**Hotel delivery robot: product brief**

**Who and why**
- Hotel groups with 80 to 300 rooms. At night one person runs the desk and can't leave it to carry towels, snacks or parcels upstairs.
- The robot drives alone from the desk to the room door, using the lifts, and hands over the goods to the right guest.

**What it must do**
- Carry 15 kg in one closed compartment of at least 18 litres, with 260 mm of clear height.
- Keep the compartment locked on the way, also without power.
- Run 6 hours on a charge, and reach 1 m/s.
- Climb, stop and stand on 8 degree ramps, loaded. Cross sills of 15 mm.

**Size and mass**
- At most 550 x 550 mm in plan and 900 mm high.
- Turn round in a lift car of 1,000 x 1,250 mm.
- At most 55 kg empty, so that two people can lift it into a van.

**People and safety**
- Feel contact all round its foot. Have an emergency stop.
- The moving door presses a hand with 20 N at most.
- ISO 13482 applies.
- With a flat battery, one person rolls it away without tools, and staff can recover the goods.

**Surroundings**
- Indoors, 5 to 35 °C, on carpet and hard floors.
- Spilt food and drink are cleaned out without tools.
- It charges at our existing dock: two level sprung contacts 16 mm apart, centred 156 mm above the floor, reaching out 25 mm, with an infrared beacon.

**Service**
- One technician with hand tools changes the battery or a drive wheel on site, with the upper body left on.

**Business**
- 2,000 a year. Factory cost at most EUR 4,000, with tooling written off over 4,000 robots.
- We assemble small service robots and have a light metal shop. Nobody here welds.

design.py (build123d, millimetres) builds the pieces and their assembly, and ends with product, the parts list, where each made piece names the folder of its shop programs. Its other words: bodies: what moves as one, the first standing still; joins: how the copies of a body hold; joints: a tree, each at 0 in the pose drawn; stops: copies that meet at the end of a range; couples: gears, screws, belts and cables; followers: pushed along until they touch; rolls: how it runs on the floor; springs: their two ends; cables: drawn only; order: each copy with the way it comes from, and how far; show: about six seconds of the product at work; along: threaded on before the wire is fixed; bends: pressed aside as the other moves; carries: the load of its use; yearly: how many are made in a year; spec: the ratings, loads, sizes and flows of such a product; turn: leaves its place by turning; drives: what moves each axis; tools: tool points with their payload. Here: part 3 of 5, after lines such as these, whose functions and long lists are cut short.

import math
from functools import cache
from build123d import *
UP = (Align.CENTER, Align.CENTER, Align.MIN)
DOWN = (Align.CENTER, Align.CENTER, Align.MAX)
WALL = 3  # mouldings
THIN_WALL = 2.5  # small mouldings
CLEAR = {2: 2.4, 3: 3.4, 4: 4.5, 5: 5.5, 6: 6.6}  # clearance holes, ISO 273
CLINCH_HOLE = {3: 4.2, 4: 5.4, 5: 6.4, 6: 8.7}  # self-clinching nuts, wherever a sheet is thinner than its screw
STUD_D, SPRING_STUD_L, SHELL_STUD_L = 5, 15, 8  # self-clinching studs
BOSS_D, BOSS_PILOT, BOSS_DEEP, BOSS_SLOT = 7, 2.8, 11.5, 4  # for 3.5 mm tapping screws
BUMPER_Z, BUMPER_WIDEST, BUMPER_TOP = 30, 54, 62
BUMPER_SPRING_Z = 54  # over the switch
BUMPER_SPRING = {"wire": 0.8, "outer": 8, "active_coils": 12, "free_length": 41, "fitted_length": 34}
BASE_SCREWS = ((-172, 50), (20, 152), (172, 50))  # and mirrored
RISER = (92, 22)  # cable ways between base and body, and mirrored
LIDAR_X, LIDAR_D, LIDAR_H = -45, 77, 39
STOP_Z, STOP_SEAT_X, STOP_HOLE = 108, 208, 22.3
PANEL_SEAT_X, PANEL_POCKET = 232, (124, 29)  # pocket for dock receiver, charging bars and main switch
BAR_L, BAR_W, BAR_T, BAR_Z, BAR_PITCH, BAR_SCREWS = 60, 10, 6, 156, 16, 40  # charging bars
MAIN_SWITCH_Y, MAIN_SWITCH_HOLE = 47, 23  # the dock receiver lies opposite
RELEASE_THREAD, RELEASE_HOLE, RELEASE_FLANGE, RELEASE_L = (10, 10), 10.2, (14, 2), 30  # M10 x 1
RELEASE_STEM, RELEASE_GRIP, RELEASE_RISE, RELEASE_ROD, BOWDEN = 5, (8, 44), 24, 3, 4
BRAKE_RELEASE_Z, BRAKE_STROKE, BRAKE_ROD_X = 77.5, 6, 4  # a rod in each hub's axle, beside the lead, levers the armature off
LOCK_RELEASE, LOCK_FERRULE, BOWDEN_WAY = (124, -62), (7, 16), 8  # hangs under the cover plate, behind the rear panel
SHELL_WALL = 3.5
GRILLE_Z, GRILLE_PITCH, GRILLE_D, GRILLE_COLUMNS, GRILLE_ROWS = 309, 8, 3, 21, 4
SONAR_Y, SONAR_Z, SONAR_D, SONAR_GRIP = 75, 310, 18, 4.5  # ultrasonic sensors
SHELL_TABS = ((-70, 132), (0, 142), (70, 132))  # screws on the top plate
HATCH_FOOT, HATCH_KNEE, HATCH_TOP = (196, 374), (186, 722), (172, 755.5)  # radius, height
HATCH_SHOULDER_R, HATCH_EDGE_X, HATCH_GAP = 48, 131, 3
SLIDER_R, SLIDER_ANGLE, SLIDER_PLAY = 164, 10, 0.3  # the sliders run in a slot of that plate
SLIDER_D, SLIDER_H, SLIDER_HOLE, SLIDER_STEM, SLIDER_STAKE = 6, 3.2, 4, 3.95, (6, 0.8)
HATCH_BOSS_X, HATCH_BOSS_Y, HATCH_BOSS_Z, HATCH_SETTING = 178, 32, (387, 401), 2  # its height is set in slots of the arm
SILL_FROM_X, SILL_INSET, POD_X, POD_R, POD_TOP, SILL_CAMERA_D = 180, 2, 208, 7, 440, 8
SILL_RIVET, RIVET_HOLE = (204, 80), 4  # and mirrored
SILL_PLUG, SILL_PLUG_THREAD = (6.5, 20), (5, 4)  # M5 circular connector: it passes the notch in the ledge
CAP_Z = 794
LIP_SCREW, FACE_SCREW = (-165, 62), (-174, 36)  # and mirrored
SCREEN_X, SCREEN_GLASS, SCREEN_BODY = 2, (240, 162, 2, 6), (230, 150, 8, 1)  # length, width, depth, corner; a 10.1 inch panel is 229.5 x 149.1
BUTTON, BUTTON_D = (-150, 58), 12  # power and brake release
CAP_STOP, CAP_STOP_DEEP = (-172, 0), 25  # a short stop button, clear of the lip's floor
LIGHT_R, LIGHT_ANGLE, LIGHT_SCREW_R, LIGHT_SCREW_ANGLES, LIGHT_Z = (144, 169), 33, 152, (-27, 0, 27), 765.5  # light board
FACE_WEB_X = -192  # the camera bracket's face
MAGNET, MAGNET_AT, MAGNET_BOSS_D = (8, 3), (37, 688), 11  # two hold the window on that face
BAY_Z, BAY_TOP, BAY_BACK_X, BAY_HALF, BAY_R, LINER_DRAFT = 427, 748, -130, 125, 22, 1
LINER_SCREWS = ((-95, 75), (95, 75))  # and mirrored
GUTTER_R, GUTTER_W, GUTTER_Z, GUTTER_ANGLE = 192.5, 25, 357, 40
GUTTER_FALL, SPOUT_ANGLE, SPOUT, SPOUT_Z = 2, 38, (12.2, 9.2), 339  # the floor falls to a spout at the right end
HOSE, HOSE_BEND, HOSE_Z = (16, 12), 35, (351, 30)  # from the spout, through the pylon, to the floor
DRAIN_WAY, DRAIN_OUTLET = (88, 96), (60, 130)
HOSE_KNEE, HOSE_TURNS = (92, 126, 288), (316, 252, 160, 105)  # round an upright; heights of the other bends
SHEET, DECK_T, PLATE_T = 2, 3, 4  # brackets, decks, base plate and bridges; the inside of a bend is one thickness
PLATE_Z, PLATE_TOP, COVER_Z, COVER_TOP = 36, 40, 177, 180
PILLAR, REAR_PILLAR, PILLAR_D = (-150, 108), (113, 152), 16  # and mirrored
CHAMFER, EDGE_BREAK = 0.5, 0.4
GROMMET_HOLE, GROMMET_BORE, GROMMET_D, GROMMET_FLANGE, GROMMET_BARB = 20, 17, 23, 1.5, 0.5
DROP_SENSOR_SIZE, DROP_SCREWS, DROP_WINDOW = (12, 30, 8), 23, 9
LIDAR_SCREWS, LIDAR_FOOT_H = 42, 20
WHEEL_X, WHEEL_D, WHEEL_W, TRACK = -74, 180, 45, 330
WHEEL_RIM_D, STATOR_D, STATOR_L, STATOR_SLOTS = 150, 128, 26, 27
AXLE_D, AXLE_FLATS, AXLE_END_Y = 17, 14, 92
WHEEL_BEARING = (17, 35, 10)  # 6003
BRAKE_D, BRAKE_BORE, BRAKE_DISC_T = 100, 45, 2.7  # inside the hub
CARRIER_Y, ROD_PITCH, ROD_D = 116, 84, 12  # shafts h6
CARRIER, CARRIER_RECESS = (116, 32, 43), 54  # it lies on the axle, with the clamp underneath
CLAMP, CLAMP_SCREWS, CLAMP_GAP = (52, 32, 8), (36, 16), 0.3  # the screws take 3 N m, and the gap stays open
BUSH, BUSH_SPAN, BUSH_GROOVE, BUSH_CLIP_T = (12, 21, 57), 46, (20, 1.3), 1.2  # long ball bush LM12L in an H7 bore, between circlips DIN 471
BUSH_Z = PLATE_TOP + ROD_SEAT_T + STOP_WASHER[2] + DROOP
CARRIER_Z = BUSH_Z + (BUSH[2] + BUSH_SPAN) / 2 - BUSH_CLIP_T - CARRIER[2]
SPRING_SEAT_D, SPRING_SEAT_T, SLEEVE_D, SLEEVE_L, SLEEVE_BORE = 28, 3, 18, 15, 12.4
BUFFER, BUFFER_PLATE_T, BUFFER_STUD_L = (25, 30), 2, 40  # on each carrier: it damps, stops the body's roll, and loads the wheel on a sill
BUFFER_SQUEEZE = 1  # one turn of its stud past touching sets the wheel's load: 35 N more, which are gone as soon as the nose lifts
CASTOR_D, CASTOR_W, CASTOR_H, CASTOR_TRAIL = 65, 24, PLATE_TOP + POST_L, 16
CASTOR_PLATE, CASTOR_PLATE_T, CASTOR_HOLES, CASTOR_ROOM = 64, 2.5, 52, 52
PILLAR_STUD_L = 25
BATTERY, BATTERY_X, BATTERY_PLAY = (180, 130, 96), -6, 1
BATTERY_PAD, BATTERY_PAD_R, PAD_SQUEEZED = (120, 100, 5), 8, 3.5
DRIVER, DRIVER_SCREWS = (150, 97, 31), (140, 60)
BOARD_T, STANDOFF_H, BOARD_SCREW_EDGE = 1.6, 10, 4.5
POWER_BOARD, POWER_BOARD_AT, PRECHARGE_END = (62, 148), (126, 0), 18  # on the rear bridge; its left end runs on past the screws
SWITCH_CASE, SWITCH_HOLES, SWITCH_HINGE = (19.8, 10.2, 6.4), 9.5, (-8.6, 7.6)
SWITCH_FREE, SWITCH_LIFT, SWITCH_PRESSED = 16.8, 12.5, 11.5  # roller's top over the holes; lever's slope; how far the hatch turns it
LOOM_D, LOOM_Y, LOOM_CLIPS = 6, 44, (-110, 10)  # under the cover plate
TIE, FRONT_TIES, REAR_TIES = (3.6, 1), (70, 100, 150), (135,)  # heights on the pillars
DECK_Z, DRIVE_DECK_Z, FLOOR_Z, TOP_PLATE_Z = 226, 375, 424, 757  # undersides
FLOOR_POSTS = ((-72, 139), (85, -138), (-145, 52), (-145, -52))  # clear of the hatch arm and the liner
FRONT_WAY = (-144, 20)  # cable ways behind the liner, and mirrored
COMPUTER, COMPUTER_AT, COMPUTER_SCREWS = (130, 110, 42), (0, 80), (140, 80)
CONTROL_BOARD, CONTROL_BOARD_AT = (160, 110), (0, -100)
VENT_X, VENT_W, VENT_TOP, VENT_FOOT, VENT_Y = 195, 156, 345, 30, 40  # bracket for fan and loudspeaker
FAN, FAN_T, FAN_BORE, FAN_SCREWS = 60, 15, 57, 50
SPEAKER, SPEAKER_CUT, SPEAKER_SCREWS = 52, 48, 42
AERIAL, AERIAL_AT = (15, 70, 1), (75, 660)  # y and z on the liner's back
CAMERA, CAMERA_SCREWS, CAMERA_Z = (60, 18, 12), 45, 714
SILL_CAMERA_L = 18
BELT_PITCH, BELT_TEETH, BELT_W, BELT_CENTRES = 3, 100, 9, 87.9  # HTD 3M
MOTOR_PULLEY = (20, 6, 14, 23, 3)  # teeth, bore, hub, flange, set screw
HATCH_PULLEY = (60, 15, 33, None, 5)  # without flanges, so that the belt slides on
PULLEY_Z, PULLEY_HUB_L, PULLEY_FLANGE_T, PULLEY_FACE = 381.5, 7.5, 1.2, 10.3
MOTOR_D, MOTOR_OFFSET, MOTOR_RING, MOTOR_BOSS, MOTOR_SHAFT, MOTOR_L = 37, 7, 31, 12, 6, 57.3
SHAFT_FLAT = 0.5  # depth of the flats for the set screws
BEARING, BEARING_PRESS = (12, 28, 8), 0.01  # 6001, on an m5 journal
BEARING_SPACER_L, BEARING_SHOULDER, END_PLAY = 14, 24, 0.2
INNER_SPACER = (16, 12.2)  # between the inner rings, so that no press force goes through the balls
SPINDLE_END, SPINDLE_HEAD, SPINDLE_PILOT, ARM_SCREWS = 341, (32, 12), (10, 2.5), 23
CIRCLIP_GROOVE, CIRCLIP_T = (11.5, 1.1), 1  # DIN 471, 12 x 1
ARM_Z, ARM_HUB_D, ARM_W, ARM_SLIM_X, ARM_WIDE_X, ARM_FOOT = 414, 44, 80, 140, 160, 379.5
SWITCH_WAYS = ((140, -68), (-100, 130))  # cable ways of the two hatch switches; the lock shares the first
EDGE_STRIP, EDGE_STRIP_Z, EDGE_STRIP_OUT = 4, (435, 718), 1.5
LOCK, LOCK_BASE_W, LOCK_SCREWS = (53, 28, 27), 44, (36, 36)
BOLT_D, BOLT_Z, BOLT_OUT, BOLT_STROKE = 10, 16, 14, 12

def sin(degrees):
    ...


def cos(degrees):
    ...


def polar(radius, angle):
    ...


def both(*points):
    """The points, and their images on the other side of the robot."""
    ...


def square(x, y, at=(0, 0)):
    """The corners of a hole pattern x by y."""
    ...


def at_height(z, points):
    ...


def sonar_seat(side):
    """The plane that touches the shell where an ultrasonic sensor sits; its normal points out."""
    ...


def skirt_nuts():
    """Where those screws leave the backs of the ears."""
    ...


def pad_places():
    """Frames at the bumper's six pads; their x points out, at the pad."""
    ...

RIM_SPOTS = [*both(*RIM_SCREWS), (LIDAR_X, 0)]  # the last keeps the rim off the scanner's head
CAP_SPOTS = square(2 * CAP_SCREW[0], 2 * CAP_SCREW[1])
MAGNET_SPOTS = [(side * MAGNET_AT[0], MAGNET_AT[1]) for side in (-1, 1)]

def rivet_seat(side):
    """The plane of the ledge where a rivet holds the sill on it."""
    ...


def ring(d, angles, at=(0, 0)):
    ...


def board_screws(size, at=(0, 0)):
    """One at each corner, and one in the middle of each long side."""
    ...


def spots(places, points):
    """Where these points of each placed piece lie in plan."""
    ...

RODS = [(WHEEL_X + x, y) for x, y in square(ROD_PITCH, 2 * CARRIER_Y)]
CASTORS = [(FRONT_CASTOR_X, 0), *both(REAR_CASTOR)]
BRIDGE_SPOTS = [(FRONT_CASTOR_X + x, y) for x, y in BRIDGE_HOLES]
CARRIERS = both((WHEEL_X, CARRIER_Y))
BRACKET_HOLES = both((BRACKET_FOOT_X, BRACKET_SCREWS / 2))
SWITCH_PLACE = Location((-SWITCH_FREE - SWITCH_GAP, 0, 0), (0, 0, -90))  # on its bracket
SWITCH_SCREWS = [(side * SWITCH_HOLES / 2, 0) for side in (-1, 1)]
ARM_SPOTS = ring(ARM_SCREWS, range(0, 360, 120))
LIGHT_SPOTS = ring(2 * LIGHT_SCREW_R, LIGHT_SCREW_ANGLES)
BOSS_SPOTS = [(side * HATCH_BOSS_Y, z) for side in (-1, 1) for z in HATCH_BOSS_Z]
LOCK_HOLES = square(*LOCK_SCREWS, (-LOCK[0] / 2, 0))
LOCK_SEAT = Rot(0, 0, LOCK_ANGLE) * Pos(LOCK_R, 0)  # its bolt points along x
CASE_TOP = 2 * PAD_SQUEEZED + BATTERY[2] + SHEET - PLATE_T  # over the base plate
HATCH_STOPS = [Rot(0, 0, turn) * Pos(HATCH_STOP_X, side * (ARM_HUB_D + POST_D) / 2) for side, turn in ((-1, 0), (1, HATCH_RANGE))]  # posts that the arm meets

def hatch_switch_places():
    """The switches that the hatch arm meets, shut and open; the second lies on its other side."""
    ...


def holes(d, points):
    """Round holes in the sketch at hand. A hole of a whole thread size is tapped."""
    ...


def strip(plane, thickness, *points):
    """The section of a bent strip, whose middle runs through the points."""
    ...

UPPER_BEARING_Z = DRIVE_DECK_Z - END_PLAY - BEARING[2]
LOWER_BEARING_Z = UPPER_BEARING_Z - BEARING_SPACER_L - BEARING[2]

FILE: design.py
def spacer_ring(outside, bore):
    with BuildPart() as spacer:
        Cylinder(outside / 2, BEARING_SPACER_L, align=UP)
        chamfer(spacer.edges().filter_by(GeomType.CIRCLE), 0.3)
        Hole(bore / 2)
    return spacer.part


def make_bearing_spacer():
    return spacer_ring(BEARING[1] - 0.1, BEARING_SHOULDER)


def make_inner_spacer():
    return spacer_ring(*INNER_SPACER)


def make_spindle():
    shoulder, head, top = (z - SPINDLE_END for z in (UPPER_BEARING_Z + BEARING[2], ARM_Z - SPINDLE_HEAD[1], ARM_Z))
    seat = HATCH_PULLEY[1] - 0.02
    with BuildPart() as spindle:
        Cylinder((BEARING[0] + BEARING_PRESS) / 2, shoulder, align=UP)
        with Locations((0, 0, shoulder)):
            Cylinder(seat / 2, head - shoulder, align=UP)
        with Locations((0, 0, head)):
            Cylinder(SPINDLE_HEAD[0] / 2, SPINDLE_HEAD[1], align=UP)
        with Locations((0, 0, top)):
            Cylinder(SPINDLE_PILOT[0] / 2, SPINDLE_PILOT[1], align=UP)
        rims = spindle.edges().filter_by(GeomType.CIRCLE)
        chamfer(rims.group_by(Axis.Z)[0] + rims.group_by(Axis.Z)[-1] + [e for e in rims if e.radius > seat or abs(e.center().Z - shoulder) < 0.1 and e.radius > seat / 2 - 0.1], CHAMFER)
        with BuildSketch(Plane.XY.offset(LOWER_BEARING_Z - SPINDLE_END)):  # groove for the circlip
            Circle(BEARING[0])
            Circle(CIRCLIP_GROOVE[0] / 2, mode=Mode.SUBTRACT)
        extrude(amount=-CIRCLIP_GROOVE[1], mode=Mode.SUBTRACT)
        with Locations((HATCH_PULLEY[1] / 2 - SHAFT_FLAT, 0, PULLEY_Z + PULLEY_HUB_L / 2 - SPINDLE_END)):  # flat for the set screw
            Box(5, seat, 10, align=(Align.MIN, Align.CENTER, Align.CENTER), mode=Mode.SUBTRACT)
        with Locations(*at_height(head, ARM_SPOTS)):
            Cylinder(4 / 2, SPINDLE_HEAD[1], align=UP, mode=Mode.SUBTRACT)
    return spindle.part


def make_hatch_arm():
    x = HATCH_BOSS_X - DECK_T / 2
    with BuildPart() as arm:
        extrude(strip(Plane.XZ, DECK_T, (ARM_WIDE_X, DECK_T / 2), (x, DECK_T / 2), (x, ARM_FOOT - ARM_Z)), ARM_W / 2, both=True)
        with BuildSketch():
            Circle(ARM_HUB_D / 2)
            half = [(0, ARM_HUB_D / 2), (ARM_SLIM_X, ARM_HUB_D / 2), (ARM_WIDE_X, ARM_W / 2)]
            Polygon(*[(u, -v) for u, v in half], *half[::-1], align=None)
            holes(SPINDLE_PILOT[0] + 0.25, [(0, 0)])
            holes(CLEAR[4], ARM_SPOTS)
        extrude(amount=DECK_T)
        with BuildSketch(Plane.YZ.offset(x)):
            with Locations(*[(y, z - ARM_Z) for y, z in BOSS_SPOTS]):
                SlotCenterToCenter(HATCH_SETTING, BOSS_SLOT, rotation=90)
        extrude(amount=DECK_T, both=True, mode=Mode.SUBTRACT)
    return arm.part


def slider_blank(stem):
    with BuildPart() as blank:
        Cylinder(SLIDER_D / 2, SLIDER_H, align=UP)
        chamfer(blank.edges().sort_by(Axis.Z)[-1], 0.3)
        Cylinder(SLIDER_STEM / 2, stem, align=DOWN)
    return blank.part


def make_slider():
    with BuildPart() as slider:
        add(slider_blank(WALL))
        with Locations((0, 0, -WALL)):  # staked hot under the hatch's flange
            Cylinder(SLIDER_STAKE[0] / 2, SLIDER_STAKE[1], align=DOWN)
    return slider.part


def edge_strip_ends():
    """The middle of the hatch's closing edge, at the two ends of its soft strip."""
    radii = [HATCH_FOOT[0] - WALL / 2 + (HATCH_KNEE[0] - HATCH_FOOT[0]) * (z - HATCH_FOOT[1]) / (HATCH_KNEE[1] - HATCH_FOOT[1]) for z in EDGE_STRIP_Z]
    return [Vector(HATCH_EDGE_X - EDGE_STRIP / 2, -math.sqrt(r**2 - HATCH_EDGE_X**2) - EDGE_STRIP_OUT, z) for r, z in zip(radii, EDGE_STRIP_Z)]


def make_edge_strip():
    with BuildPart() as cord:
        with BuildSketch():
            RectangleRounded(EDGE_STRIP, EDGE_STRIP, 0.5)
        extrude(amount=EDGE_STRIP_Z[1] - EDGE_STRIP_Z[0])
    return cord.part

# ---------------------------------------------------------------- boards


def square_board(size, longer=0):
    with BuildPart() as board:
        with BuildSketch():
            with Locations((0, -longer / 2)):
                RectangleRounded(size[0], size[1] + longer, 3)
            holes(3.2, board_screws(size))
        extrude(amount=BOARD_T)
    return board.part


def make_power_board():
    return square_board(POWER_BOARD, PRECHARGE_END)


def make_control_board():
    return square_board(CONTROL_BOARD)


def make_light_board():
    with BuildPart() as board:
        with BuildSketch():
            with BuildLine():
                arcs = [CenterArc((0, 0), radius, -LIGHT_ANGLE, 2 * LIGHT_ANGLE) for radius in LIGHT_R]
                for end in (0, 1):
                    Line(arcs[0] @ end, arcs[1] @ end)
            make_face()
            holes(3.2, LIGHT_SPOTS)
        extrude(amount=BOARD_T)
    return board.part


# ---------------------------------------------------------------- bought: fasteners and bearings

SCREW_HEADS = {  # diameter, height, key
    "ISO7380": {3: (5.7, 1.65, 2), 4: (7.6, 2.2, 2.5), 5: (9.5, 2.75, 3), 6: (10.5, 3.3, 4)},
    "ISO4762": {2: (3.8, 2, 1.5), 6: (10, 6, 5)},
    "TAPPING": {3.5: (6.6, 2.9, 2.4)},
}


@cache
def make_screw(standard, d, length):
    across, high, key = SCREW_HEADS[standard][d]
    with BuildPart() as screw:
        if standard == "ISO4762":
            Cylinder(across / 2, high, align=UP)
        else:
            with BuildSketch(Plane.XZ):
                with BuildLine():
                    rim, crown = (across / 2, high * (0.15 if standard == "ISO7380" else 0.5)), (across * 0.24, high)
                    Polyline(crown, (0, high), (0, 0), (across / 2, 0), rim)
                    RadiusArc(rim, crown, -across / 2)
                make_face()
            revolve(axis=Axis.Z)
        point = 0.8 * d if standard == "TAPPING" else 0.1 * d
        Cylinder(d / 2, length - point, align=DOWN)
        with Locations((0, 0, -length)):
            Cone(0.1 * d if standard == "TAPPING" else 0.4 * d, d / 2, point, align=UP)
        with BuildSketch(Plane.XY.offset(high)):
            RegularPolygon(key / 2, 6, major_radius=False)
        extrude(amount=-0.6 * high, mode=Mode.SUBTRACT)
    return screw.part


@cache
def tube(outside, bore, length):
    with BuildPart() as part:
        Cylinder(outside / 2, length, align=UP)
        Hole(bore / 2)
    return part.part


def make_small_washer():
    return tube(7, 3.2, 0.5)  # ISO 7089 M3


def make_clinch_nut(d):
    across, high = {3: (6.3, 1.5), 4: (7.9, 2), 5: (8.7, 2), 6: (11, 4)}[d]
    with BuildPart() as nut:
        Cylinder(across / 2, high, align=UP)
        Cylinder(CLINCH_HOLE[d] / 2, 0.9, align=DOWN)
        Hole(d / 2)
    return nut.part


def make_clinch_stud(length):
    with BuildPart() as stud:
        Cylinder(STUD_D / 2, length, align=UP)
        chamfer(stud.edges().sort_by(Axis.Z)[-1], 0.6)
    return stud.part


def make_pillar_stud():
    with BuildPart() as stud:
        Cylinder(6 / 2, PILLAR_STUD_L, align=DOWN)
        chamfer(stud.edges().sort_by(Axis.Z)[0], 0.6)
        with BuildSketch():
            RegularPolygon(1.5, 6, major_radius=False)
        extrude(amount=-9.75, mode=Mode.SUBTRACT)
    return stud.part


def make_magnet():
    with BuildPart() as magnet:
        Cylinder(MAGNET[0] / 2, MAGNET[1], align=UP)
        chamfer(magnet.edges().filter_by(GeomType.CIRCLE), 0.15)
    return magnet.part


def make_snap_rivet():
    grip, r = THIN_WALL + SHELL_WALL + 0.05, RIVET_HOLE / 2
    with BuildPart() as rivet:
        Cylinder(3.5, 1.2, align=UP)
        fillet(rivet.edges().sort_by(Axis.Z)[-1], 1)
        Cylinder(r - 0.05, grip, align=DOWN)
        with Locations((0, 0, -grip)):
            Cone(r - 0.6, r + 0.35, 3, align=DOWN)
        with Locations((0, 0, -1)):  # slit that lets the barbs give
            Box(1.4, 3 * r, 2 * grip, align=DOWN, mode=Mode.SUBTRACT)
    return rivet.part


MOTOR_LEAD_D, MOTOR_LEAD_Y, CLIP_Z = 6, 72, 118


def make_cable_clip():
    """The cable runs along z, and the clip's back looks to -y."""
    back = MOTOR_LEAD_Y - BATTERY[1] / 2 - BATTERY_PLAY - SHEET
    with BuildPart() as clip:
        with BuildSketch():
            Circle(MOTOR_LEAD_D / 2 + 1)
            with Locations((0, -back)):
                Rectangle(20, 1.5, align=(Align.CENTER, Align.MIN))
            Circle(MOTOR_LEAD_D / 2, mode=Mode.SUBTRACT)
            Rectangle(MOTOR_LEAD_D / 2, MOTOR_LEAD_D, align=(Align.CENTER, Align.MIN), mode=Mode.SUBTRACT)
        extrude(amount=7.5, both=True)
    return clip.part


def cable_tie(*bundle):
    """Drawn closed round circles (x, radius), with its tail cut off."""
    width, thick = TIE
    with BuildSketch() as inside:
        for x, radius in bundle:
            with Locations((x, 0)):
                Circle(radius)
        for (x0, r0), (x1, r1) in zip(bundle, bundle[1:]):
            u, v = polar(1, math.degrees(math.acos((r0 - r1) / (x1 - x0))))
            Polygon((x0 + r0 * u, -r0 * v), (x1 + r1 * u, -r1 * v), (x1 + r1 * u, r1 * v), (x0 + r0 * u, r0 * v), align=None)
    with BuildPart() as tie:
        with BuildSketch():
            offset(inside.sketch, thick)
            with Locations((bundle[0][0] - bundle[0][1], 0)):  # the ratchet head
                Rectangle(4, 5, align=(Align.MAX, Align.CENTER))
                Rectangle(1, 5)
            add(inside.sketch, mode=Mode.SUBTRACT)
        extrude(amount=width / 2, both=True)
    return tie.part


def make_cable_tie():
    return cable_tie((0, PILLAR_D / 2), ((PILLAR_D + LOOM_D) / 2, LOOM_D / 2))


def make_hose_tie():
    return cable_tie((0, HOSE[0] / 2 - 0.1))


def make_drain_hose():
    spout, (top, end), (first, second, third, fourth) = polar(GUTTER_R, SPOUT_ANGLE), HOSE_Z, HOSE_TURNS
    with BuildPart() as hose:
        with BuildLine() as way:
            FilletPolyline((*spout, top), (*spout, first), HOSE_KNEE, (*DRAIN_WAY, second), (*DRAIN_WAY, third), (*DRAIN_OUTLET, fourth), (*DRAIN_OUTLET, end), radius=HOSE_BEND)
        with BuildSketch(Plane((*spout, top))):
            Circle(HOSE[0] / 2)
            Circle(HOSE[1] / 2, mode=Mode.SUBTRACT)
        sweep(path=way.wire())
    return hose.part


def hexagon_nut(flats, bore, high):
    with BuildPart() as nut:
        with BuildSketch():
            RegularPolygon(flats / 2, 6, major_radius=False)
            holes(bore, [(0, 0)])
        extrude(amount=high)
    return nut.part


def make_buffer_nut():
    return hexagon_nut(10, 6, 5.2)  # ISO 4032 M6


def make_inner_ring():
    return tube(17.1, BEARING[0], BEARING[2])


def make_outer_ring():
    return tube(BEARING[1], 17.16, BEARING[2])


def make_bush():
    bore, outside, length = BUSH
    with BuildPart() as bush:
        Cylinder(outside / 2 - 0.005, length, align=UP)
        chamfer(bush.edges().filter_by(GeomType.CIRCLE), 0.4)
        with Locations((0, 0, length / 2)):
            with Locations(*[(0, 0, side * (BUSH_SPAN - BUSH_GROOVE[1]) / 2) for side in (-1, 1)]):  # grooves for the circlips
                Cylinder(outside, BUSH_GROOVE[1], mode=Mode.SUBTRACT)
                Cylinder(BUSH_GROOVE[0] / 2, BUSH_GROOVE[1])
        with Locations((0, 0, 0), (0, 0, length)):  # the end seals lie a little inside the sleeve
            Cylinder(0.4 * outside, 1.2, mode=Mode.SUBTRACT)
        Cylinder(bore / 2 + 0.02, length, align=UP, mode=Mode.SUBTRACT)
    return bush.part


def make_buffer_plate():
    with BuildPart() as plate:
        Cylinder(BUFFER[0] / 2, BUFFER_PLATE_T, align=DOWN)
        Cylinder(6 / 2, BUFFER_STUD_L, align=UP)
        chamfer(plate.edges().sort_by(Axis.Z)[-1], 0.6)
        with BuildSketch(Plane.XY.offset(BUFFER_STUD_L)):
            RegularPolygon(1.5, 6, major_radius=False)
        extrude(amount=-3.5, mode=Mode.SUBTRACT)
    return plate.part


def make_buffer():
    with BuildPart() as buffer:
        with Locations((0, 0, -BUFFER_PLATE_T)):
            Cylinder(BUFFER[0] / 2, BUFFER[1] - BUFFER_PLATE_T, align=DOWN)
        fillet(buffer.edges().sort_by(Axis.Z)[0], 2)
    return buffer.part


def circlip(groove, thickness, back, lug, hole):
    """DIN 471, as it sits in a groove of that diameter."""
    inner, across = groove / 2, 2 * hole
    with BuildPart() as clip:
        with BuildSketch():
            with Locations((0, 0.2 * back)):
                Circle(inner + 0.8 * back)
            with Locations((0, -0.6 * inner)):
                Rectangle(3 * across, inner + lug, align=(Align.CENTER, Align.MAX))  # lugs
            Circle(inner + lug, mode=Mode.INTERSECT)
            Circle(inner, mode=Mode.SUBTRACT)
            Rectangle(across, 3 * inner, align=(Align.CENTER, Align.MAX), mode=Mode.SUBTRACT)
            holes(hole, [(side * across, -math.sqrt((inner + lug - hole) ** 2 - across**2)) for side in (-1, 1)])
        extrude(amount=thickness)
    return clip.part


def make_circlip():
    return circlip(CIRCLIP_GROOVE[0], CIRCLIP_T, 1.8, 3.3, 1.7)


def make_bush_circlip():
    return circlip(BUSH_GROOVE[0], BUSH_CLIP_T, 2.7, 4.1, 2)


def make_standoff():
    with BuildPart() as standoff:
        with BuildSketch():
            RegularPolygon(5.5 / 2, 6, major_radius=False)
        extrude(amount=STANDOFF_H)
        Cylinder(3 / 2, 6, align=DOWN)
        with Locations((0, 0, STANDOFF_H)):
            Hole(3 / 2, 6)
    return standoff.part


def make_grommet():
    with BuildPart() as grommet:
        Cylinder(GROMMET_HOLE / 2 - 0.05, DECK_T, align=UP)
        with Locations((0, 0, DECK_T)):
            Cylinder(GROMMET_D / 2, GROMMET_FLANGE, align=UP)
        Cone(GROMMET_HOLE / 2 - GROMMET_BARB, GROMMET_HOLE / 2 + GROMMET_BARB, 3, align=DOWN)
        Hole(GROMMET_BORE / 2)
        fillet(grommet.edges().group_by(Axis.Z)[-1], 1)
        with PolarLocations(GROMMET_HOLE / 2, 4):  # slits that let the barbs give
            Box(5, 1.5, 2 * DECK_T, mode=Mode.SUBTRACT)
    return grommet.part


# ---------------------------------------------------------------- bought: wheels
# A hub motor's z runs outward along its axle, from the middle of the tyre.

HUB_BEARING_Z = (-27, 10.5)


def make_motor_stator():
    end, shoulder = AXLE_END_Y - TRACK / 2, CARRIER_Y + CARRIER[1] / 2 - TRACK / 2
    with BuildPart() as stator:
        with BuildSketch():
            Circle(STATOR_D / 2)
            with PolarLocations(STATOR_D / 2, STATOR_SLOTS):
                Rectangle(28, 5, mode=Mode.SUBTRACT)
        extrude(amount=STATOR_L / 2, both=True)
        with Locations((0, 0, 2), (0, 0, -2 - STATOR_L)):  # a web carries the ring of teeth
            Cylinder(STATOR_D / 2 - 22, STATOR_L, align=UP, mode=Mode.SUBTRACT)
        with Locations((0, 0, end)):
            Cylinder(AXLE_D / 2, HUB_BEARING_Z[1] + WHEEL_BEARING[2] - 0.5 - end, align=UP)
        with Locations(*[(0, side * (AXLE_FLATS + AXLE_D) / 2, shoulder) for side in (-1, 1)]):
            Box(AXLE_D, AXLE_D, -end, align=DOWN, mode=Mode.SUBTRACT)
        with Locations((0, 0, -8)):  # board for Hall sensors and encoder
            Cylinder(30, BOARD_T, align=UP)
        with Locations((BRAKE_ROD_X, 0, 0)):
            Cylinder(RELEASE_ROD / 2 + 0.03, -end, align=DOWN, mode=Mode.SUBTRACT)
    return stator.part


def make_brake_rod():
    """The hand release's pull rod."""
    with BuildPart() as rod:  # the lever between it and the armature is not drawn
        with Locations((BRAKE_ROD_X, 0, 0)):
            Cylinder(RELEASE_ROD / 2, TRACK / 2 - AXLE_END_Y, align=DOWN)
    return rod.part


def make_motor_hub():
    half, seat = WHEEL_W / 2, WHEEL_BEARING[1] / 2
    inner, outer = HUB_BEARING_Z[0], HUB_BEARING_Z[1] + WHEEL_BEARING[2]
    with BuildPart() as hub:
        with BuildSketch(Plane.XZ):
            Polygon(
                (0, half + 1), (45, half + 1), (58, half - 1), (WHEEL_RIM_D / 2, half - 1), (WHEEL_RIM_D / 2, 1 - half), (seat + 10, 1 - half), (seat + 5, inner - 2), (AXLE_D / 2 + 0.1, inner - 2), (AXLE_D / 2 + 0.1, inner), (seat, inner),
                (seat, inner + WHEEL_BEARING[2]), (STATOR_D / 2 + 0.5, inner + WHEEL_BEARING[2]), (STATOR_D / 2 + 0.5, half - 4), (seat + 4, half - 4), (seat + 4, HUB_BEARING_Z[1]), (seat, HUB_BEARING_Z[1]), (seat, outer), (0, outer), align=None,
            )
        revolve(axis=Axis.Z)
        with Locations((0, 0, half - 1)):
            with PolarLocations(WHEEL_RIM_D / 2 - 6, 6):  # the cover's screws
                Cylinder(3.5, 1.5, align=UP)
    return hub.part


def make_brake_magnet():
    """Coil, springs and armature, on the stator's web."""
    face = WHEEL_W / 2 - 4 - BRAKE_DISC_T - 0.3
    with BuildPart() as magnet:
        with Locations((0, 0, face)):
            Cylinder(STATOR_D / 2 - 22.5, face - 2, align=DOWN)
            Cylinder(BRAKE_D / 2, 2, align=DOWN)
        Hole(BRAKE_BORE / 2)
    return magnet.part


def make_brake_disc():
    """The lining, on the hub's cover."""
    with BuildPart() as disc:
        with Locations((0, 0, WHEEL_W / 2 - 4)):
            Cylinder(BRAKE_D / 2, BRAKE_DISC_T, align=DOWN)
        Hole(0.3 * BRAKE_D)
    return disc.part


def make_hub_bearing():
    return tube(WHEEL_BEARING[1], WHEEL_BEARING[0] + 0.06, WHEEL_BEARING[2])


def make_tyre():
    with BuildPart() as tyre:
        Cylinder(WHEEL_D / 2, WHEEL_W)
        fillet(tyre.edges().filter_by(GeomType.CIRCLE), 8)
        Hole(WHEEL_RIM_D / 2)
    return tyre.part


# A castor hangs from z = 0, and its wheel trails toward +x.
CASTOR_AXLE = (CASTOR_TRAIL, 0, CASTOR_D / 2 - CASTOR_H)
CASTOR_HUB, CASTOR_PIN, CASTOR_RACE, CASTOR_RACE_H = 28, 6, 42, 8


def make_castor_plate():
    floor = CASTOR_PLATE_T + CASTOR_RACE_H + SHEET
    with BuildPart() as plate:
        with BuildSketch():
            RectangleRounded(CASTOR_PLATE, CASTOR_PLATE, 6)
            holes(CLEAR[5], square(CASTOR_HOLES, CASTOR_HOLES))
        extrude(amount=-CASTOR_PLATE_T)
        with Locations((0, 0, -CASTOR_PLATE_T)):  # upper ball race
            Cone(0.46 * CASTOR_RACE, 0.36 * CASTOR_RACE, CASTOR_RACE_H / 2 - 0.05, align=DOWN)
        Cylinder(CASTOR_PIN / 2 + 1, floor + 0.2, align=DOWN)  # king pin, riveted under the fork
        with Locations((0, 0, -floor - 0.1)):
            Cone(CASTOR_PIN / 2 + 1, CASTOR_PIN, 2, align=DOWN)
    return plate.part


def make_castor_fork():
    top = -CASTOR_PLATE_T - CASTOR_RACE_H
    leg = CASTOR_HUB / 2 + SHEET / 2
    with BuildPart() as fork:
        extrude(strip(Plane.YZ, SHEET, (-leg, -CASTOR_H), (-leg, top - SHEET / 2), (leg, top - SHEET / 2), (leg, -CASTOR_H)), CASTOR_D, both=True)
        with BuildSketch(Plane.XZ):
            x, _, z = CASTOR_AXLE
            Polygon((-CASTOR_RACE / 2, top), (-CASTOR_RACE / 2, top - 8), (x - 6, z - 6), (x + 8, z), (CASTOR_RACE / 2, top), align=None)
            with Locations((x, z)):
                Circle(8.5)
        extrude(amount=CASTOR_D, both=True, mode=Mode.INTERSECT)
        with Locations((0, 0, top)):  # lower ball race
            Cone(CASTOR_RACE / 2, 0.46 * CASTOR_RACE, CASTOR_RACE_H / 2, align=UP)
            Cylinder(CASTOR_PIN / 2 + 1.05, 3 * CASTOR_RACE_H, mode=Mode.SUBTRACT)
        with Locations(Location(CASTOR_AXLE, (90, 0, 0))):  # axle bolt, with its head and nut
            Cylinder(CASTOR_PIN / 2, CASTOR_HUB)
        for side in (-1, 1):
            with BuildSketch(Plane((x, side * (CASTOR_HUB / 2 + SHEET), z), (1, 0, 0), (0, side, 0))):
                RegularPolygon(5, 6, major_radius=False)
            extrude(amount=4)
    return fork.part


def make_castor_wheel():
    with BuildPart() as wheel:
        with Locations(Location(CASTOR_AXLE, (90, 0, 0))):
            Cylinder(CASTOR_D / 2, CASTOR_W)
            fillet(wheel.edges().filter_by(GeomType.CIRCLE), 4)
            with Locations((0, 0, -CASTOR_W / 2), (0, 0, CASTOR_W / 2)):
                Cylinder(0.34 * CASTOR_D, CASTOR_W / 2, mode=Mode.SUBTRACT)
            Cylinder(CASTOR_PIN + 2, CASTOR_HUB - 0.4)
            Cylinder(CASTOR_PIN / 2 + 0.05, CASTOR_HUB, mode=Mode.SUBTRACT)
    return wheel.part


# ---------------------------------------------------------------- bought: hatch drive

MOTOR_SHAFT_L, MOTOR_FLAT_L, MOTOR_BOSS_H, MOTOR_PLUG = 21, 12, 6, (0, -MOTOR_OFFSET - 11, -MOTOR_L - 7)


def make_gear_motor():
    with BuildPart() as motor:
        with Locations((0, -MOTOR_OFFSET, 0)):
            Cylinder(MOTOR_D / 2, 24, align=DOWN)  # gearbox
            Cylinder(MOTOR_D / 2 - 1.25, MOTOR_L - 2.5, align=DOWN)
            Cylinder(7, MOTOR_L + 10.5, align=DOWN)  # encoder's magnet
            with Locations((0, 0, -MOTOR_L)):
                Cylinder(MOTOR_D / 2 - 2.25, 1.6, align=DOWN)  # encoder's board
            with PolarLocations(MOTOR_RING / 2, 6, 30):
                Hole(3 / 2, 3)
        with Locations(MOTOR_PLUG):
            Box(15, 6, 7, align=UP)
        Cylinder(MOTOR_BOSS / 2, MOTOR_BOSS_H, align=UP)
        Cylinder(MOTOR_SHAFT / 2 + 0.03, 2 * MOTOR_BOSS_H, mode=Mode.SUBTRACT)
    return motor.part


def make_gear_motor_shaft():
    with BuildPart() as shaft:
        with Locations((0, 0, MOTOR_SHAFT_L)):
            Cylinder(MOTOR_SHAFT / 2, MOTOR_SHAFT_L + MOTOR_BOSS_H - 0.1, align=DOWN)
        chamfer(shaft.edges().group_by(Axis.Z)[-1], CHAMFER)
        with Locations((MOTOR_SHAFT / 2 - SHAFT_FLAT, 0, MOTOR_SHAFT_L)):
            Box(MOTOR_SHAFT, MOTOR_SHAFT, MOTOR_FLAT_L, align=(Align.MIN, Align.CENTER, Align.MAX), mode=Mode.SUBTRACT)
    return shaft.part


def pitch_radius(pulley):
    return pulley[0] * BELT_PITCH / (2 * math.pi)


BELT_LAND, BELT_BACK, BELT_TOOTH = 0.38, 0.8, ((0.35, 1.15), (0.88, 0.55), (1.1, 0))  # half a tooth: along, deep
BELT_SLANT = math.degrees(math.asin((pitch_radius(HATCH_PULLEY) - pitch_radius(MOTOR_PULLEY)) / BELT_CENTRES))
SET_SCREW_PLACES = [Location((0, 0, PULLEY_HUB_L / 2), (0, 0, turn)) * Rot(0, 90, 0) for turn in (0, 90)]


def belt_point(along, out):
    """The point that lies so far round the belt, from where it leaves the motor's pulley on +y, and so far outside its cords."""
    small, large, run = pitch_radius(MOTOR_PULLEY), pitch_radius(HATCH_PULLEY), BELT_CENTRES * cos(BELT_SLANT)
    for x, radius, start, wrap in ((-BELT_CENTRES, small, 90 + BELT_SLANT, 0), (0, large, 90 + BELT_SLANT, 180 + 2 * BELT_SLANT), (-BELT_CENTRES, small, -90 - BELT_SLANT, 360)):
        turned = min(math.degrees(along / radius), wrap)
        along, angle = along - radius * math.radians(turned), start - turned
        if along < run:
            return x + (radius + out) * cos(angle) + along * sin(angle), (radius + out) * sin(angle) - along * cos(angle)
        along -= run


def make_belt():
    tooth = [(-u, deep) for u, deep in BELT_TOOTH[::-1]] + list(BELT_TOOTH)
    small, large = pitch_radius(MOTOR_PULLEY) + BELT_BACK, pitch_radius(HATCH_PULLEY) + BELT_BACK
    with BuildPart() as belt:
        with BuildSketch():
            corners = [(x + u, side * v) for side, ends in ((1, 1), (-1, -1)) for x, (u, v) in ((-BELT_CENTRES, polar(small, 90 + BELT_SLANT)), (0, polar(large, 90 + BELT_SLANT)))[::ends]]
            with BuildLine():
                Line(*corners[:2])
                ThreePointArc(corners[1], (large, 0), corners[2])
                Line(*corners[2:])
                ThreePointArc(corners[3], (-BELT_CENTRES - small, 0), corners[0])
            make_face()
            Polygon(*[belt_point((k + 0.5) * BELT_PITCH + u, -BELT_LAND - deep) for k in range(BELT_TEETH) for u, deep in tooth][::-1], align=None, mode=Mode.SUBTRACT)
        extrude(amount=BELT_W / 2, both=True)
    return belt.part


def pulley(size, centre_x, meshing_tooth):
    teeth, bore, hub, flange, screw = size
    x, y = belt_point((meshing_tooth + 0.5) * BELT_PITCH, 0)
    outside = pitch_radius(size) - BELT_LAND
    with BuildPart() as wheel:
        Cylinder(hub / 2, PULLEY_HUB_L, align=UP)
        with BuildSketch(Plane.XY.offset(PULLEY_HUB_L)):
            Circle(outside)
            with PolarLocations(outside, teeth, math.degrees(math.atan2(y, x - centre_x))):
                SlotOverall(2.56, 2, mode=Mode.SUBTRACT)
        extrude(amount=PULLEY_FACE + 2 * PULLEY_FLANGE_T)
        if flange:
            with Locations((0, 0, PULLEY_HUB_L), (0, 0, PULLEY_HUB_L + PULLEY_FLANGE_T + PULLEY_FACE)):
                Cylinder(flange / 2, PULLEY_FLANGE_T, align=UP)
        Hole(bore / 2)
        with Locations(*SET_SCREW_PLACES):
            Cylinder(screw / 2, hub, align=UP, mode=Mode.SUBTRACT)
    return wheel.part


def make_motor_pulley():
    return pulley(MOTOR_PULLEY, -BELT_CENTRES, BELT_TEETH - 4)


def make_hatch_pulley():
    return pulley(HATCH_PULLEY, 0, 45)


def make_lock_body():
    """Its front face is x = 0."""
    length, width, high = LOCK
    with BuildPart() as body:
        with BuildSketch():
            RectangleRounded(length, LOCK_BASE_W, 3, align=(Align.MAX, Align.CENTER))
            holes(CLEAR[3], LOCK_HOLES)
        extrude(amount=SHEET)
        Box(length, width, high, align=(Align.MAX, Align.CENTER, Align.MIN))
        with Locations(Location((0, 0, BOLT_Z), (0, 90, 0))):
            Cylinder(LOCK_FERRULE[0] / 2, length + LOCK_FERRULE[1], align=DOWN)  # takes the release cable's sheath
            Cylinder(RELEASE_ROD / 2 + 0.2, length + LOCK_FERRULE[1], align=DOWN, mode=Mode.SUBTRACT)
            Cylinder(BOLT_D / 2 + 0.05, 2 * BOLT_OUT + BOLT_STROKE, align=DOWN, mode=Mode.SUBTRACT)
    return body.part


def make_lock_bolt():
    with BuildPart() as bolt:
        with Locations(Location((BOLT_OUT, 0, BOLT_Z), (0, 90, 0))):
            Cylinder(BOLT_D / 2, 3 * BOLT_OUT, align=DOWN)
            Cylinder(RELEASE_ROD / 2, BOLT_OUT + LOCK[0], align=DOWN)  # the release cable hooks on this tail, and goes slack when the coil draws it
        chamfer(bolt.edges().sort_by(Axis.X)[-1], 1)
    return bolt.part


def set_screw_length(size):
    return (size[2] - size[1]) / 2 - 1


def make_set_screw(size):
    with BuildPart() as screw:
        Cylinder(size[4] / 2, set_screw_length(size), align=DOWN)
        with BuildSketch():
            RegularPolygon(size[4] / 4, 6, major_radius=False)
        extrude(amount=-size[4] / 2, mode=Mode.SUBTRACT)
    return screw.part


def set_screw_places(place, size):
    """The first of a pulley's two set screws bears on the shaft's flat."""
    return [place * way * Pos(0, 0, size[1] / 2 - sunk + set_screw_length(size)) for way, sunk in zip(SET_SCREW_PLACES, (SHAFT_FLAT, 0))]


# ---------------------------------------------------------------- bought: switches


def make_switch_case():
    length, high, thick = SWITCH_CASE
    with BuildPart() as case:
        with Locations((0, high / 2 - 2.9)):
            Box(length, high, thick, align=UP)
        chamfer(case.edges().filter_by(Axis.Z), 0.4)
        with Locations(*SWITCH_SCREWS):
            Hole(2.35 / 2)
        with Locations((*SWITCH_HINGE, thick / 2)):
            Cylinder(0.65, 3.8, mode=Mode.SUBTRACT)
        with Locations(*[(x, -2.9, thick / 2) for x in (-8, 0.8, 8)]):  # solder tabs
            Box(0.5, 6.4, 3.2, align=(Align.CENTER, Align.MAX, Align.CENTER))
    return case.part


def make_switch_lever():
    """Its hinge is the z axis."""
    with BuildPart() as lever:
        Cylinder(0.6, 3.6)
        Box(16, 0.3, 3.6, align=(Align.MIN, Align.CENTER, Align.CENTER))
        with Locations((16, 2, -1.65), (16, 2, 1.65)):
            Box(2, 4.3, 0.3)
        with Locations((16, 3.4, 0)):
            Cylinder(2.4, 3)
    return lever.part


STOP_THREAD, STOP_COLLAR, STOP_HEAD, STOP_RISE, STOP_TRAVEL, STOP_DEEP = (22, 13), (29.5, 11), (40, 19), 39, 5, 47


def make_stop_body():
    with BuildPart() as body:
        Cylinder(STOP_COLLAR[0] / 2, STOP_COLLAR[1], align=UP)
        fillet(body.edges().group_by(Axis.Z)[-1], 1.2)
        Cylinder(STOP_THREAD[0] / 2, STOP_THREAD[1], align=DOWN)
        with Locations((0, 0, STOP_COLLAR[1])):
            Hole(9.1, STOP_TRAVEL + 4)
    return body.part


def make_cap_stop_body():
    """A short one, with its contacts in the barrel."""
    with BuildPart() as body:
        add(make_stop_body())
        Cylinder(STOP_THREAD[0] / 2 - 1, CAP_STOP_DEEP, align=DOWN)
    return body.part


def make_stop_head():
    with BuildPart() as head:
        with Locations((0, 0, STOP_RISE)):
            Cylinder(STOP_HEAD[0] / 2, STOP_HEAD[1], align=DOWN)
        fillet(head.edges().group_by(Axis.Z)[-1], STOP_HEAD[1] / 2)
        fillet(head.edges().group_by(Axis.Z)[0], 1.5)
        with Locations((0, 0, STOP_COLLAR[1] - 4)):
            Cylinder(9, STOP_HEAD[1], align=UP)
    return head.part


def make_stop_nut():
    with BuildPart() as nut:
        with BuildSketch(Plane.XY.offset(-THIN_WALL)):
            Circle(29 / 2)
            holes(2.9, ring(29, range(0, 360, 30)))
            holes(STOP_THREAD[0], [(0, 0)])
        extrude(amount=-6)
    return nut.part


def make_stop_contacts():
    with BuildPart() as contacts:
        with Locations((0, 0, -STOP_THREAD[1])):
            Box(STOP_COLLAR[0], STOP_COLLAR[0], 6, align=DOWN)
            with GridLocations(0, 10, 1, 2):
                Box(38, 9.7, STOP_DEEP - STOP_THREAD[1], align=DOWN)
    return contacts.part


def make_release_guide():
    with BuildPart() as guide:
        Cylinder(RELEASE_FLANGE[0] / 2, RELEASE_FLANGE[1], align=UP)
        chamfer(guide.edges().sort_by(Axis.Z)[-1], CHAMFER)
        Cylinder(RELEASE_THREAD[0] / 2, RELEASE_THREAD[1], align=DOWN)
        Cylinder(RELEASE_THREAD[0] / 2 - 0.6, RELEASE_L, align=DOWN)
        Hole(RELEASE_STEM / 2 + 0.03)
    return guide.part


def make_release_handle():
    with BuildPart() as handle:
        with Locations(Location((0, 0, RELEASE_RISE), (0, 90, 0))):
            Cylinder(RELEASE_GRIP[0] / 2, RELEASE_GRIP[1])
        fillet(handle.edges().filter_by(GeomType.CIRCLE), 2)
        with Locations((0, 0, RELEASE_FLANGE[1])):
            Cylinder(RELEASE_GRIP[0] / 2 - 0.5, RELEASE_RISE - RELEASE_FLANGE[1], align=UP)
        with Locations((0, 0, -RELEASE_L)):  # the stem, which ends in the button that frees the latch
            Cylinder(RELEASE_STEM / 2, RELEASE_L + RELEASE_RISE + RELEASE_GRIP[0] / 2 + 1, align=UP)
    return handle.part


def make_release_nut():
    return hexagon_nut(13, RELEASE_THREAD[0], 3)


def make_rocker_body():
    r = MAIN_SWITCH_HOLE / 2 - 0.15
    with BuildPart() as body:
        Cylinder(13, 2.2, align=UP)
        fillet(body.edges().group_by(Axis.Z)[-1], 1.1)
        Cylinder(r, 17, align=DOWN)
        with BuildSketch(Plane.XZ):  # sprung wings
            Polygon((0, -THIN_WALL), (r + 0.75, -THIN_WALL), (r - 0.2, -16), (0, -16), align=None)
            mirror(about=Plane.YZ)
        extrude(amount=2.5, both=True)
        Cylinder(9.6, 10, mode=Mode.SUBTRACT)
        with Locations((0, -3.5, -17), (0, 3.5, -17)):
            Box(6.3, 0.8, 8, align=DOWN)
    return body.part


def make_rocker():
    with BuildPart() as rocker:
        Cylinder(9.6, 10)
        with Locations(Location((0, 0, 3), (10, 0, 0))):
            Box(30, 30, 10, align=UP, mode=Mode.SUBTRACT)
    return rocker.part


def make_push_button():
    with BuildPart() as button:
        Cylinder(7, 1.5, align=UP)
        chamfer(button.edges().sort_by(Axis.Z)[-1], 0.6)
        Cylinder(4.5, 1.8, align=UP)
        Cylinder(BUTTON_D / 2, 12, align=DOWN)
        Cylinder(BUTTON_D / 2 - 1, 18, align=DOWN)
        with Locations((-2.5, 0, -18), (2.5, 0, -18)):
            Box(0.5, 2.2, 5, align=DOWN)
    return button.part


def make_button_nut():
    with BuildPart() as nut:
        with BuildSketch(Plane.XY.offset(-WALL)):
            RegularPolygon(7, 6, major_radius=False)
            holes(BUTTON_D, [(0, 0)])
        extrude(amount=-3)
    return nut.part


# ---------------------------------------------------------------- bought: sensors and electronics

BATTERY_PLUGS = {"power": (-40, 16), "data": (40, 10)}  # y and width; they look up, from the pack's rear face
BATTERY_PLUG_X, BATTERY_PLUG_Z = BATTERY[0] / 2 + 4, 72
DRIVER_PORTS = {"left motor": (5, -1), "right motor": (5, 1), "supply": (53, -1), "stop": (22, 1), "battery": (38, 1), "can": (53, 1)}  # x, side
DRIVER_PORT_Z = 9
COMPUTER_PORTS = {name: (x, z) for z, row in ((12, ("supply", "control", "scanner", "speaker", "sill camera")), (30, ("left aerial", "right aerial", "lower camera", "upper camera", "screen"))) for x, name in zip(range(-50, 51, 25), row)}
SONAR_L = 20


def make_battery():
    with BuildPart() as battery:
        Box(*BATTERY, align=UP)
        fillet(battery.edges(), 4)
        for y, width in BATTERY_PLUGS.values():  # XT60 and CAN sockets
            with Locations((BATTERY_PLUG_X, y, BATTERY_PLUG_Z)):
                Box(8, width, 16, align=DOWN)
    return battery.part


def make_wheel_driver():
    length, width, high = DRIVER
    with BuildPart() as driver:
        with BuildSketch():
            RectangleRounded(length, width - 20, 3)
            holes(CLEAR[4], square(*DRIVER_SCREWS))
        extrude(amount=SHEET)
        Box(length - 22, width - 20, high, align=UP)
        with Locations((0, 0, high)):  # fins
            with GridLocations(0, 8, 1, 9):
                Box(length, 5, 7, align=DOWN, mode=Mode.SUBTRACT)
        with Locations((0, 0, DRIVER_PORT_Z)):  # plug-in terminals on both sides
            Box(length - 30, width, 12)
    return driver.part


def make_computer():
    length, width, high = COMPUTER
    with BuildPart() as computer:
        with BuildSketch():
            RectangleRounded(length + 20, width - 10, 3)
            holes(CLEAR[3], square(*COMPUTER_SCREWS))
        extrude(amount=SHEET)
        Box(length, width, high, align=UP)
        with Locations((0, 0, high)):  # fins
            with GridLocations(0, 8, 1, 13):
                Box(length, 5, 6, align=DOWN, mode=Mode.SUBTRACT)
        with Locations(*[(x, -width / 2, z) for x, z in COMPUTER_PORTS.values()]):
            Box(14, 2, 8)
    return computer.part


def make_scanner_base():
    with BuildPart() as base:
        Cylinder(LIDAR_D / 2, LIDAR_FOOT_H, align=UP)
        chamfer(base.edges().group_by(Axis.Z)[-1], 1)
        Cylinder(10, LIDAR_FOOT_H + 10, align=UP)  # the head's bearing
        with Locations((LIDAR_D / 2, 0, 6)):  # socket
            Box(3, 10, 6)
        with Locations(*square(LIDAR_SCREWS, LIDAR_SCREWS)):
            Cylinder(3 / 2, 6, align=UP, mode=Mode.SUBTRACT)
    return base.part


def make_scanner_head():
    with BuildPart() as head:
        with Locations((0, 0, LIDAR_H)):
            Cylinder(LIDAR_D / 2 - 2, LIDAR_H - LIDAR_FOOT_H - 0.5, align=DOWN)
        fillet(head.edges().group_by(Axis.Z)[-1], 3)
        Cylinder(10.05, LIDAR_FOOT_H + 10.05, align=UP, mode=Mode.SUBTRACT)
        with Locations(*[Location((2 - LIDAR_D / 2, y, LIDAR_FOOT_H + 9), (0, 90, 0)) for y in (-9, 9)]):  # laser and receiver
            Cylinder(5, 8, mode=Mode.SUBTRACT)
    return head.part


def make_drop_sensor():
    width, length, high = DROP_SENSOR_SIZE
    with BuildPart() as sensor:
        with BuildSketch():
            RectangleRounded(width, length, 3)
            holes(CLEAR[3], both((0, DROP_SCREWS / 2)))
        extrude(amount=SHEET)
        Box(width, length - 14, high, align=UP)
        Hole(DROP_WINDOW / 2 - 1, 1)
    return sensor.part


def snap_in_sensor(grip):
    with BuildPart() as sonar:
        Cylinder(SONAR_D / 2 + 1.5, 1, align=UP)
        chamfer(sonar.edges().group_by(Axis.Z)[-1], 0.7)
        Cylinder(SONAR_D / 2 - 0.1, SONAR_L, align=DOWN)
        with BuildSketch(Plane.XZ):  # sprung wings
            Polygon((0, -grip), (SONAR_D / 2 + 0.5, -grip), (SONAR_D / 2 - 0.5, 4 - SONAR_L), (0, 4 - SONAR_L), align=None)
            mirror(about=Plane.YZ)
        extrude(amount=2, both=True)
    return sonar.part


def make_sonar():
    return snap_in_sensor(SONAR_GRIP)


def make_dock_receiver():
    return snap_in_sensor(THIN_WALL)


def make_depth_camera():
    length, high, deep = CAMERA
    with BuildPart() as camera:
        with BuildSketch():
            RectangleRounded(length, high, 4)
        extrude(amount=deep)
        with Locations((0, 0, deep)):
            with GridLocations(20, 0, 3, 1):
                Hole(4, 1)
        with GridLocations(CAMERA_SCREWS, 0, 2, 1):
            Cylinder(3 / 2, 5, align=UP, mode=Mode.SUBTRACT)
        Box(9, 4, 5, align=DOWN)  # USB socket
    return camera.part


def make_sill_camera():
    with BuildPart() as camera:
        Cylinder(SILL_CAMERA_D / 2, SILL_CAMERA_L, align=DOWN)
        Cylinder(SILL_PLUG_THREAD[0] / 2, SILL_CAMERA_L + SILL_PLUG_THREAD[1], align=DOWN)  # socket
        Hole(2.5, 0.6)
    return camera.part


def make_sill_plug():
    with BuildPart() as plug:
        Cylinder(SILL_PLUG[0] / 2, SILL_PLUG[1], align=DOWN)
        chamfer(plug.edges().sort_by(Axis.Z)[0], 1)
        Hole(SILL_PLUG_THREAD[0] / 2, SILL_PLUG_THREAD[1] + 1)
    return plug.part


def make_screen():
    with BuildPart() as screen:
        for length, width, deep, corner in (SCREEN_GLASS, (*SCREEN_BODY[:2], SCREEN_GLASS[2] + SCREEN_BODY[2], SCREEN_BODY[3])):
            with BuildSketch():
                RectangleRounded(length, width, corner)
            extrude(amount=-deep)
        Box(20, 12, deep + 7, align=DOWN)  # socket
    return screen.part


def make_aerial():
    with BuildPart() as aerial:
        Box(*AERIAL, align=UP)
    return aerial.part


def make_fan_frame():
    with BuildPart() as frame:
        with BuildSketch():
            RectangleRounded(FAN, FAN, 4.2)
            holes(FAN_BORE, [(0, 0)])
            holes(4.3, square(FAN_SCREWS, FAN_SCREWS))
        extrude(amount=FAN_T)
        with BuildSketch():  # the motor's base and its struts
            Circle(14.5)
            with PolarLocations(21.5, 3, -90):
                Rectangle(15.5, 3.8)
        extrude(amount=2.4)
    return frame.part


def make_fan_rotor():
    with BuildPart() as rotor:
        with Locations((0, 0, 2.4)):
            Cylinder(14.5, FAN_T - 2.9, align=UP)
        with PolarLocations(20.5, 7):
            with Locations(Location((0, 0, 8.6), (40, 0, 0))):
                Box(13, 14, 0.9)
    return rotor.part


def make_loudspeaker():
    rim = SPEAKER_CUT / 2 - 1
    with BuildPart() as speaker:
        with BuildSketch():
            RectangleRounded(SPEAKER, SPEAKER, 5)
            holes(CLEAR[3], square(SPEAKER_SCREWS, SPEAKER_SCREWS))
        extrude(amount=SHEET)
        Cone(rim - 3, rim, 18, align=DOWN)  # basket
        Cylinder(20, 32, align=DOWN)  # magnet
        with Locations((0, 0, SHEET)):
            Cone(8, rim - 2, 14, align=DOWN, mode=Mode.SUBTRACT)
    return speaker.part


# ---------------------------------------------------------------- where things lie

ABOVE, BELOW, FRONT, REAR, LEFT, RIGHT = (0, 0, 1), (0, 0, -1), (-1, 0, 0), (1, 0, 0), (0, -1, 0), (0, 1, 0)
FLIP = Rot(180, 0, 0)


def on(z, points, turn=Location()):
    return [Location((x, y, z)) * turn for x, y in points]


def within(places, inner):
    return [place * spot for place in places for spot in inner]


def facing_rear(x, y, z):
    """A frame whose z points to the rear, and whose x points to the right."""
    return Plane((x, y, z), x_dir=RIGHT, z_dir=REAR).location


DECK_TOP, DRIVE_DECK_TOP, LINER_FLOOR = DECK_Z + DECK_T, DRIVE_DECK_Z + DECK_T, BAY_Z + WALL

CARRIER_TOP, BRIDGE_TOP = CARRIER_Z + CARRIER[2], CASTOR_H + PLATE_T
SEAT_Z = BUSH_Z + BUSH[2]
SPRING_Z = SEAT_Z + SPRING_SEAT_T
CLAMP_Z = (WHEEL_D - AXLE_FLATS) / 2 - CLAMP[2]
RODS_BY_SIDE = sorted(RODS, key=lambda spot: spot[::-1])
WHEELS = [Location((WHEEL_X, side * TRACK / 2, WHEEL_D / 2), (-side * 90, 0, 0)) for side in (-1, 1)]
BUFFERS = on(CARRIER_TOP + BUFFER[1] - BUFFER_SQUEEZE, CARRIERS)
BRACKETS = within(pad_places(), [Pos(0, 0, PLATE_TOP)])
STATIONS = len(BRACKETS)  # the hatch's two switches are counted after the bumper's
SWITCHES = within(BRACKETS, [Pos(0, 0, SHEET) * SWITCH_PLACE]) + [Pos(0, 0, DRIVE_DECK_TOP) * place for place in hatch_switch_places()]
LEVERS = [place * Location((*SWITCH_HINGE, SWITCH_CASE[2] / 2), (0, 0, SWITCH_LIFT - SWITCH_PRESSED * (k == STATIONS))) for k, place in enumerate(SWITCHES)]
BUMPER_SPRINGS = within(pad_places(), [Location((-BUMPER_SPRING["fitted_length"], 0, BUMPER_SPRING_Z), (0, 90, 0))])
BATTERY_PLACE = Pos(BATTERY_X, 0, PLATE_Z + PAD_SQUEEZED)
DRIVER_PLACE = Pos(BATTERY_X, 0, PLATE_TOP + CASE_TOP)
LOOM_Z = COVER_Z - LOOM_D / 2 - 1
CLIPS = [Location((BATTERY_X + DRIVER_PORTS["left motor"][0], side * MOTOR_LEAD_Y, CLIP_Z), (0, 0, 180 * (side < 0))) for side in (-1, 1)]
CLIPS += [Plane((x, side * LOOM_Y, LOOM_Z), x_dir=LEFT, z_dir=REAR).location for x in LOOM_CLIPS for side in (-1, 1)]
TIES = [(f"{name}-{n}", Location((x, y, z), (0, 0, 180))) for name, at, heights in (("Pillar", PILLAR, FRONT_TIES), ("Rear pillar", REAR_PILLAR, REAR_TIES)) for n, (x, y) in enumerate(both(at), 1) for z in heights]
SPLICES = [Location((0, 0, BUMPER_TOP - WALL - DECK_T), (0, 0, turn)) for turn in (180, 0)]
POWER_BOARD_PLACE = Pos(*POWER_BOARD_AT, BRIDGE_TOP + STANDOFF_H)
CONTROL_BOARD_PLACE = Pos(*CONTROL_BOARD_AT, DECK_TOP + STANDOFF_H)
STANDOFFS = on(BRIDGE_TOP, board_screws(POWER_BOARD, POWER_BOARD_AT)) + on(DECK_TOP, board_screws(CONTROL_BOARD, CONTROL_BOARD_AT))
GROMMETS = [place for z, way in ((COVER_Z, RISER), (DECK_Z, RISER), (DRIVE_DECK_Z, FRONT_WAY), (FLOOR_Z, FRONT_WAY), (TOP_PLATE_Z, FRONT_WAY)) for place in on(z, both(way))]
GROMMETS += on(DRIVE_DECK_Z, SWITCH_WAYS) + on(COVER_Z, [DRAIN_WAY]) + on(DECK_Z, [DRAIN_WAY, LOCK_RELEASE])
STOP_PLACE, BRAKE_RELEASE_PLACE = (facing_rear(STOP_SEAT_X, 0, z) for z in (STOP_Z, BRAKE_RELEASE_Z))
LOCK_RELEASE_PLACE = Plane((*LOCK_RELEASE, COVER_Z), x_dir=RIGHT, z_dir=BELOW).location
RECEIVER_PLACE, ROCKER_PLACE = (facing_rear(PANEL_SEAT_X, side * MAIN_SWITCH_Y, BAR_Z) for side in (-1, 1))
BARS = [facing_rear(PANEL_SEAT_X, 0, BAR_Z + side * BAR_PITCH / 2) for side in (-1, 1)]
SCANNER_PLACE, COMPUTER_PLACE = Pos(LIDAR_X, 0, COVER_TOP), Pos(*COMPUTER_AT, DECK_TOP)
FAN_PLACE, SPEAKER_PLACE = facing_rear(VENT_X + FAN_T, VENT_Y, GRILLE_Z) * FLIP, facing_rear(VENT_X, -VENT_Y, GRILLE_Z)
DECK_POSTS = [*FLOOR_POSTS, *spots(HATCH_STOPS, [(0, 0)])]
MOTOR_PLACE, LOCK_PLACE = Pos(-BELT_CENTRES, 0, DRIVE_DECK_Z), Pos(0, 0, DRIVE_DECK_TOP) * LOCK_SEAT
PULLEYS = on(PULLEY_Z, [(-BELT_CENTRES, 0), (0, 0)])
BEARINGS = [Pos(0, 0, z) for z in (LOWER_BEARING_Z, UPPER_BEARING_Z)]
SLIDERS = on(HATCH_TOP[1] + 0.2, both(polar(SLIDER_R, SLIDER_ANGLE)))
STRIP_PLACE = Plane(edge_strip_ends()[0], x_dir=REAR, z_dir=edge_strip_ends()[1] - edge_strip_ends()[0]).location
AERIALS = [facing_rear(BAY_BACK_X, side * AERIAL_AT[0], AERIAL_AT[1]) * FLIP for side in (-1, 1)]
SONARS = [sonar_seat(side).location for side in (-1, 1)]
BUTTONS, CAP_STOP_PLACE = on(CAP_Z, both(BUTTON)), Pos(*CAP_STOP, CAP_Z)
MAGNETS = [facing_rear(FACE_WEB_X, y, z) * FLIP for y, z in MAGNET_SPOTS]
RIVETS = [rivet_seat(side).offset(THIN_WALL).location for side in (-1, 1)]
CASTOR_SPOTS = square(CASTOR_HOLES, CASTOR_HOLES)

# Self-clinching nuts: thread, the sheet that holds them, and the place of each
NUTS = {
    3: {"Vent bracket-1": within([SPEAKER_PLACE], on(-SHEET, square(SPEAKER_SCREWS, SPEAKER_SCREWS), FLIP))},
    4: {
        **{f"Bumper bracket-{n}": within([place], on(SHEET, BRACKET_HOLES)) for n, place in enumerate(BRACKETS, 1)},
        "Battery case-1": within([DRIVER_PLACE], on(-SHEET, square(*DRIVER_SCREWS), FLIP)),
        "Vent bracket-1": within([FAN_PLACE], on(FAN_T + SHEET, square(FAN_SCREWS, FAN_SCREWS))),
        "Top plate-1": on(TOP_PLATE_Z, both(*SHELL_TABS, LIP_SCREW) + CAP_SPOTS, FLIP),
        "Cover plate-1": [seat.location * FLIP for seat in skirt_nuts()],
    },
    5: {
        "Front bridge-1": within(on(BRIDGE_TOP, CASTORS[:1]), on(0, CASTOR_SPOTS)),
        "Rear bridge-1": within(on(BRIDGE_TOP, CASTORS[1:]), on(0, CASTOR_SPOTS)),
        "Cover plate-1": on(COVER_Z, both(*BASE_SCREWS), FLIP),
        "Body deck-1": on(DECK_TOP, RIM_SPOTS),
        "Floor plate-1": on(FLOOR_Z, both(*LINER_SCREWS), FLIP),
    },
    6: {"Base plate-1": on(PLATE_Z, BRIDGE_SPOTS, FLIP), "Cover plate-1": on(COVER_Z, CARRIERS, FLIP)},
}
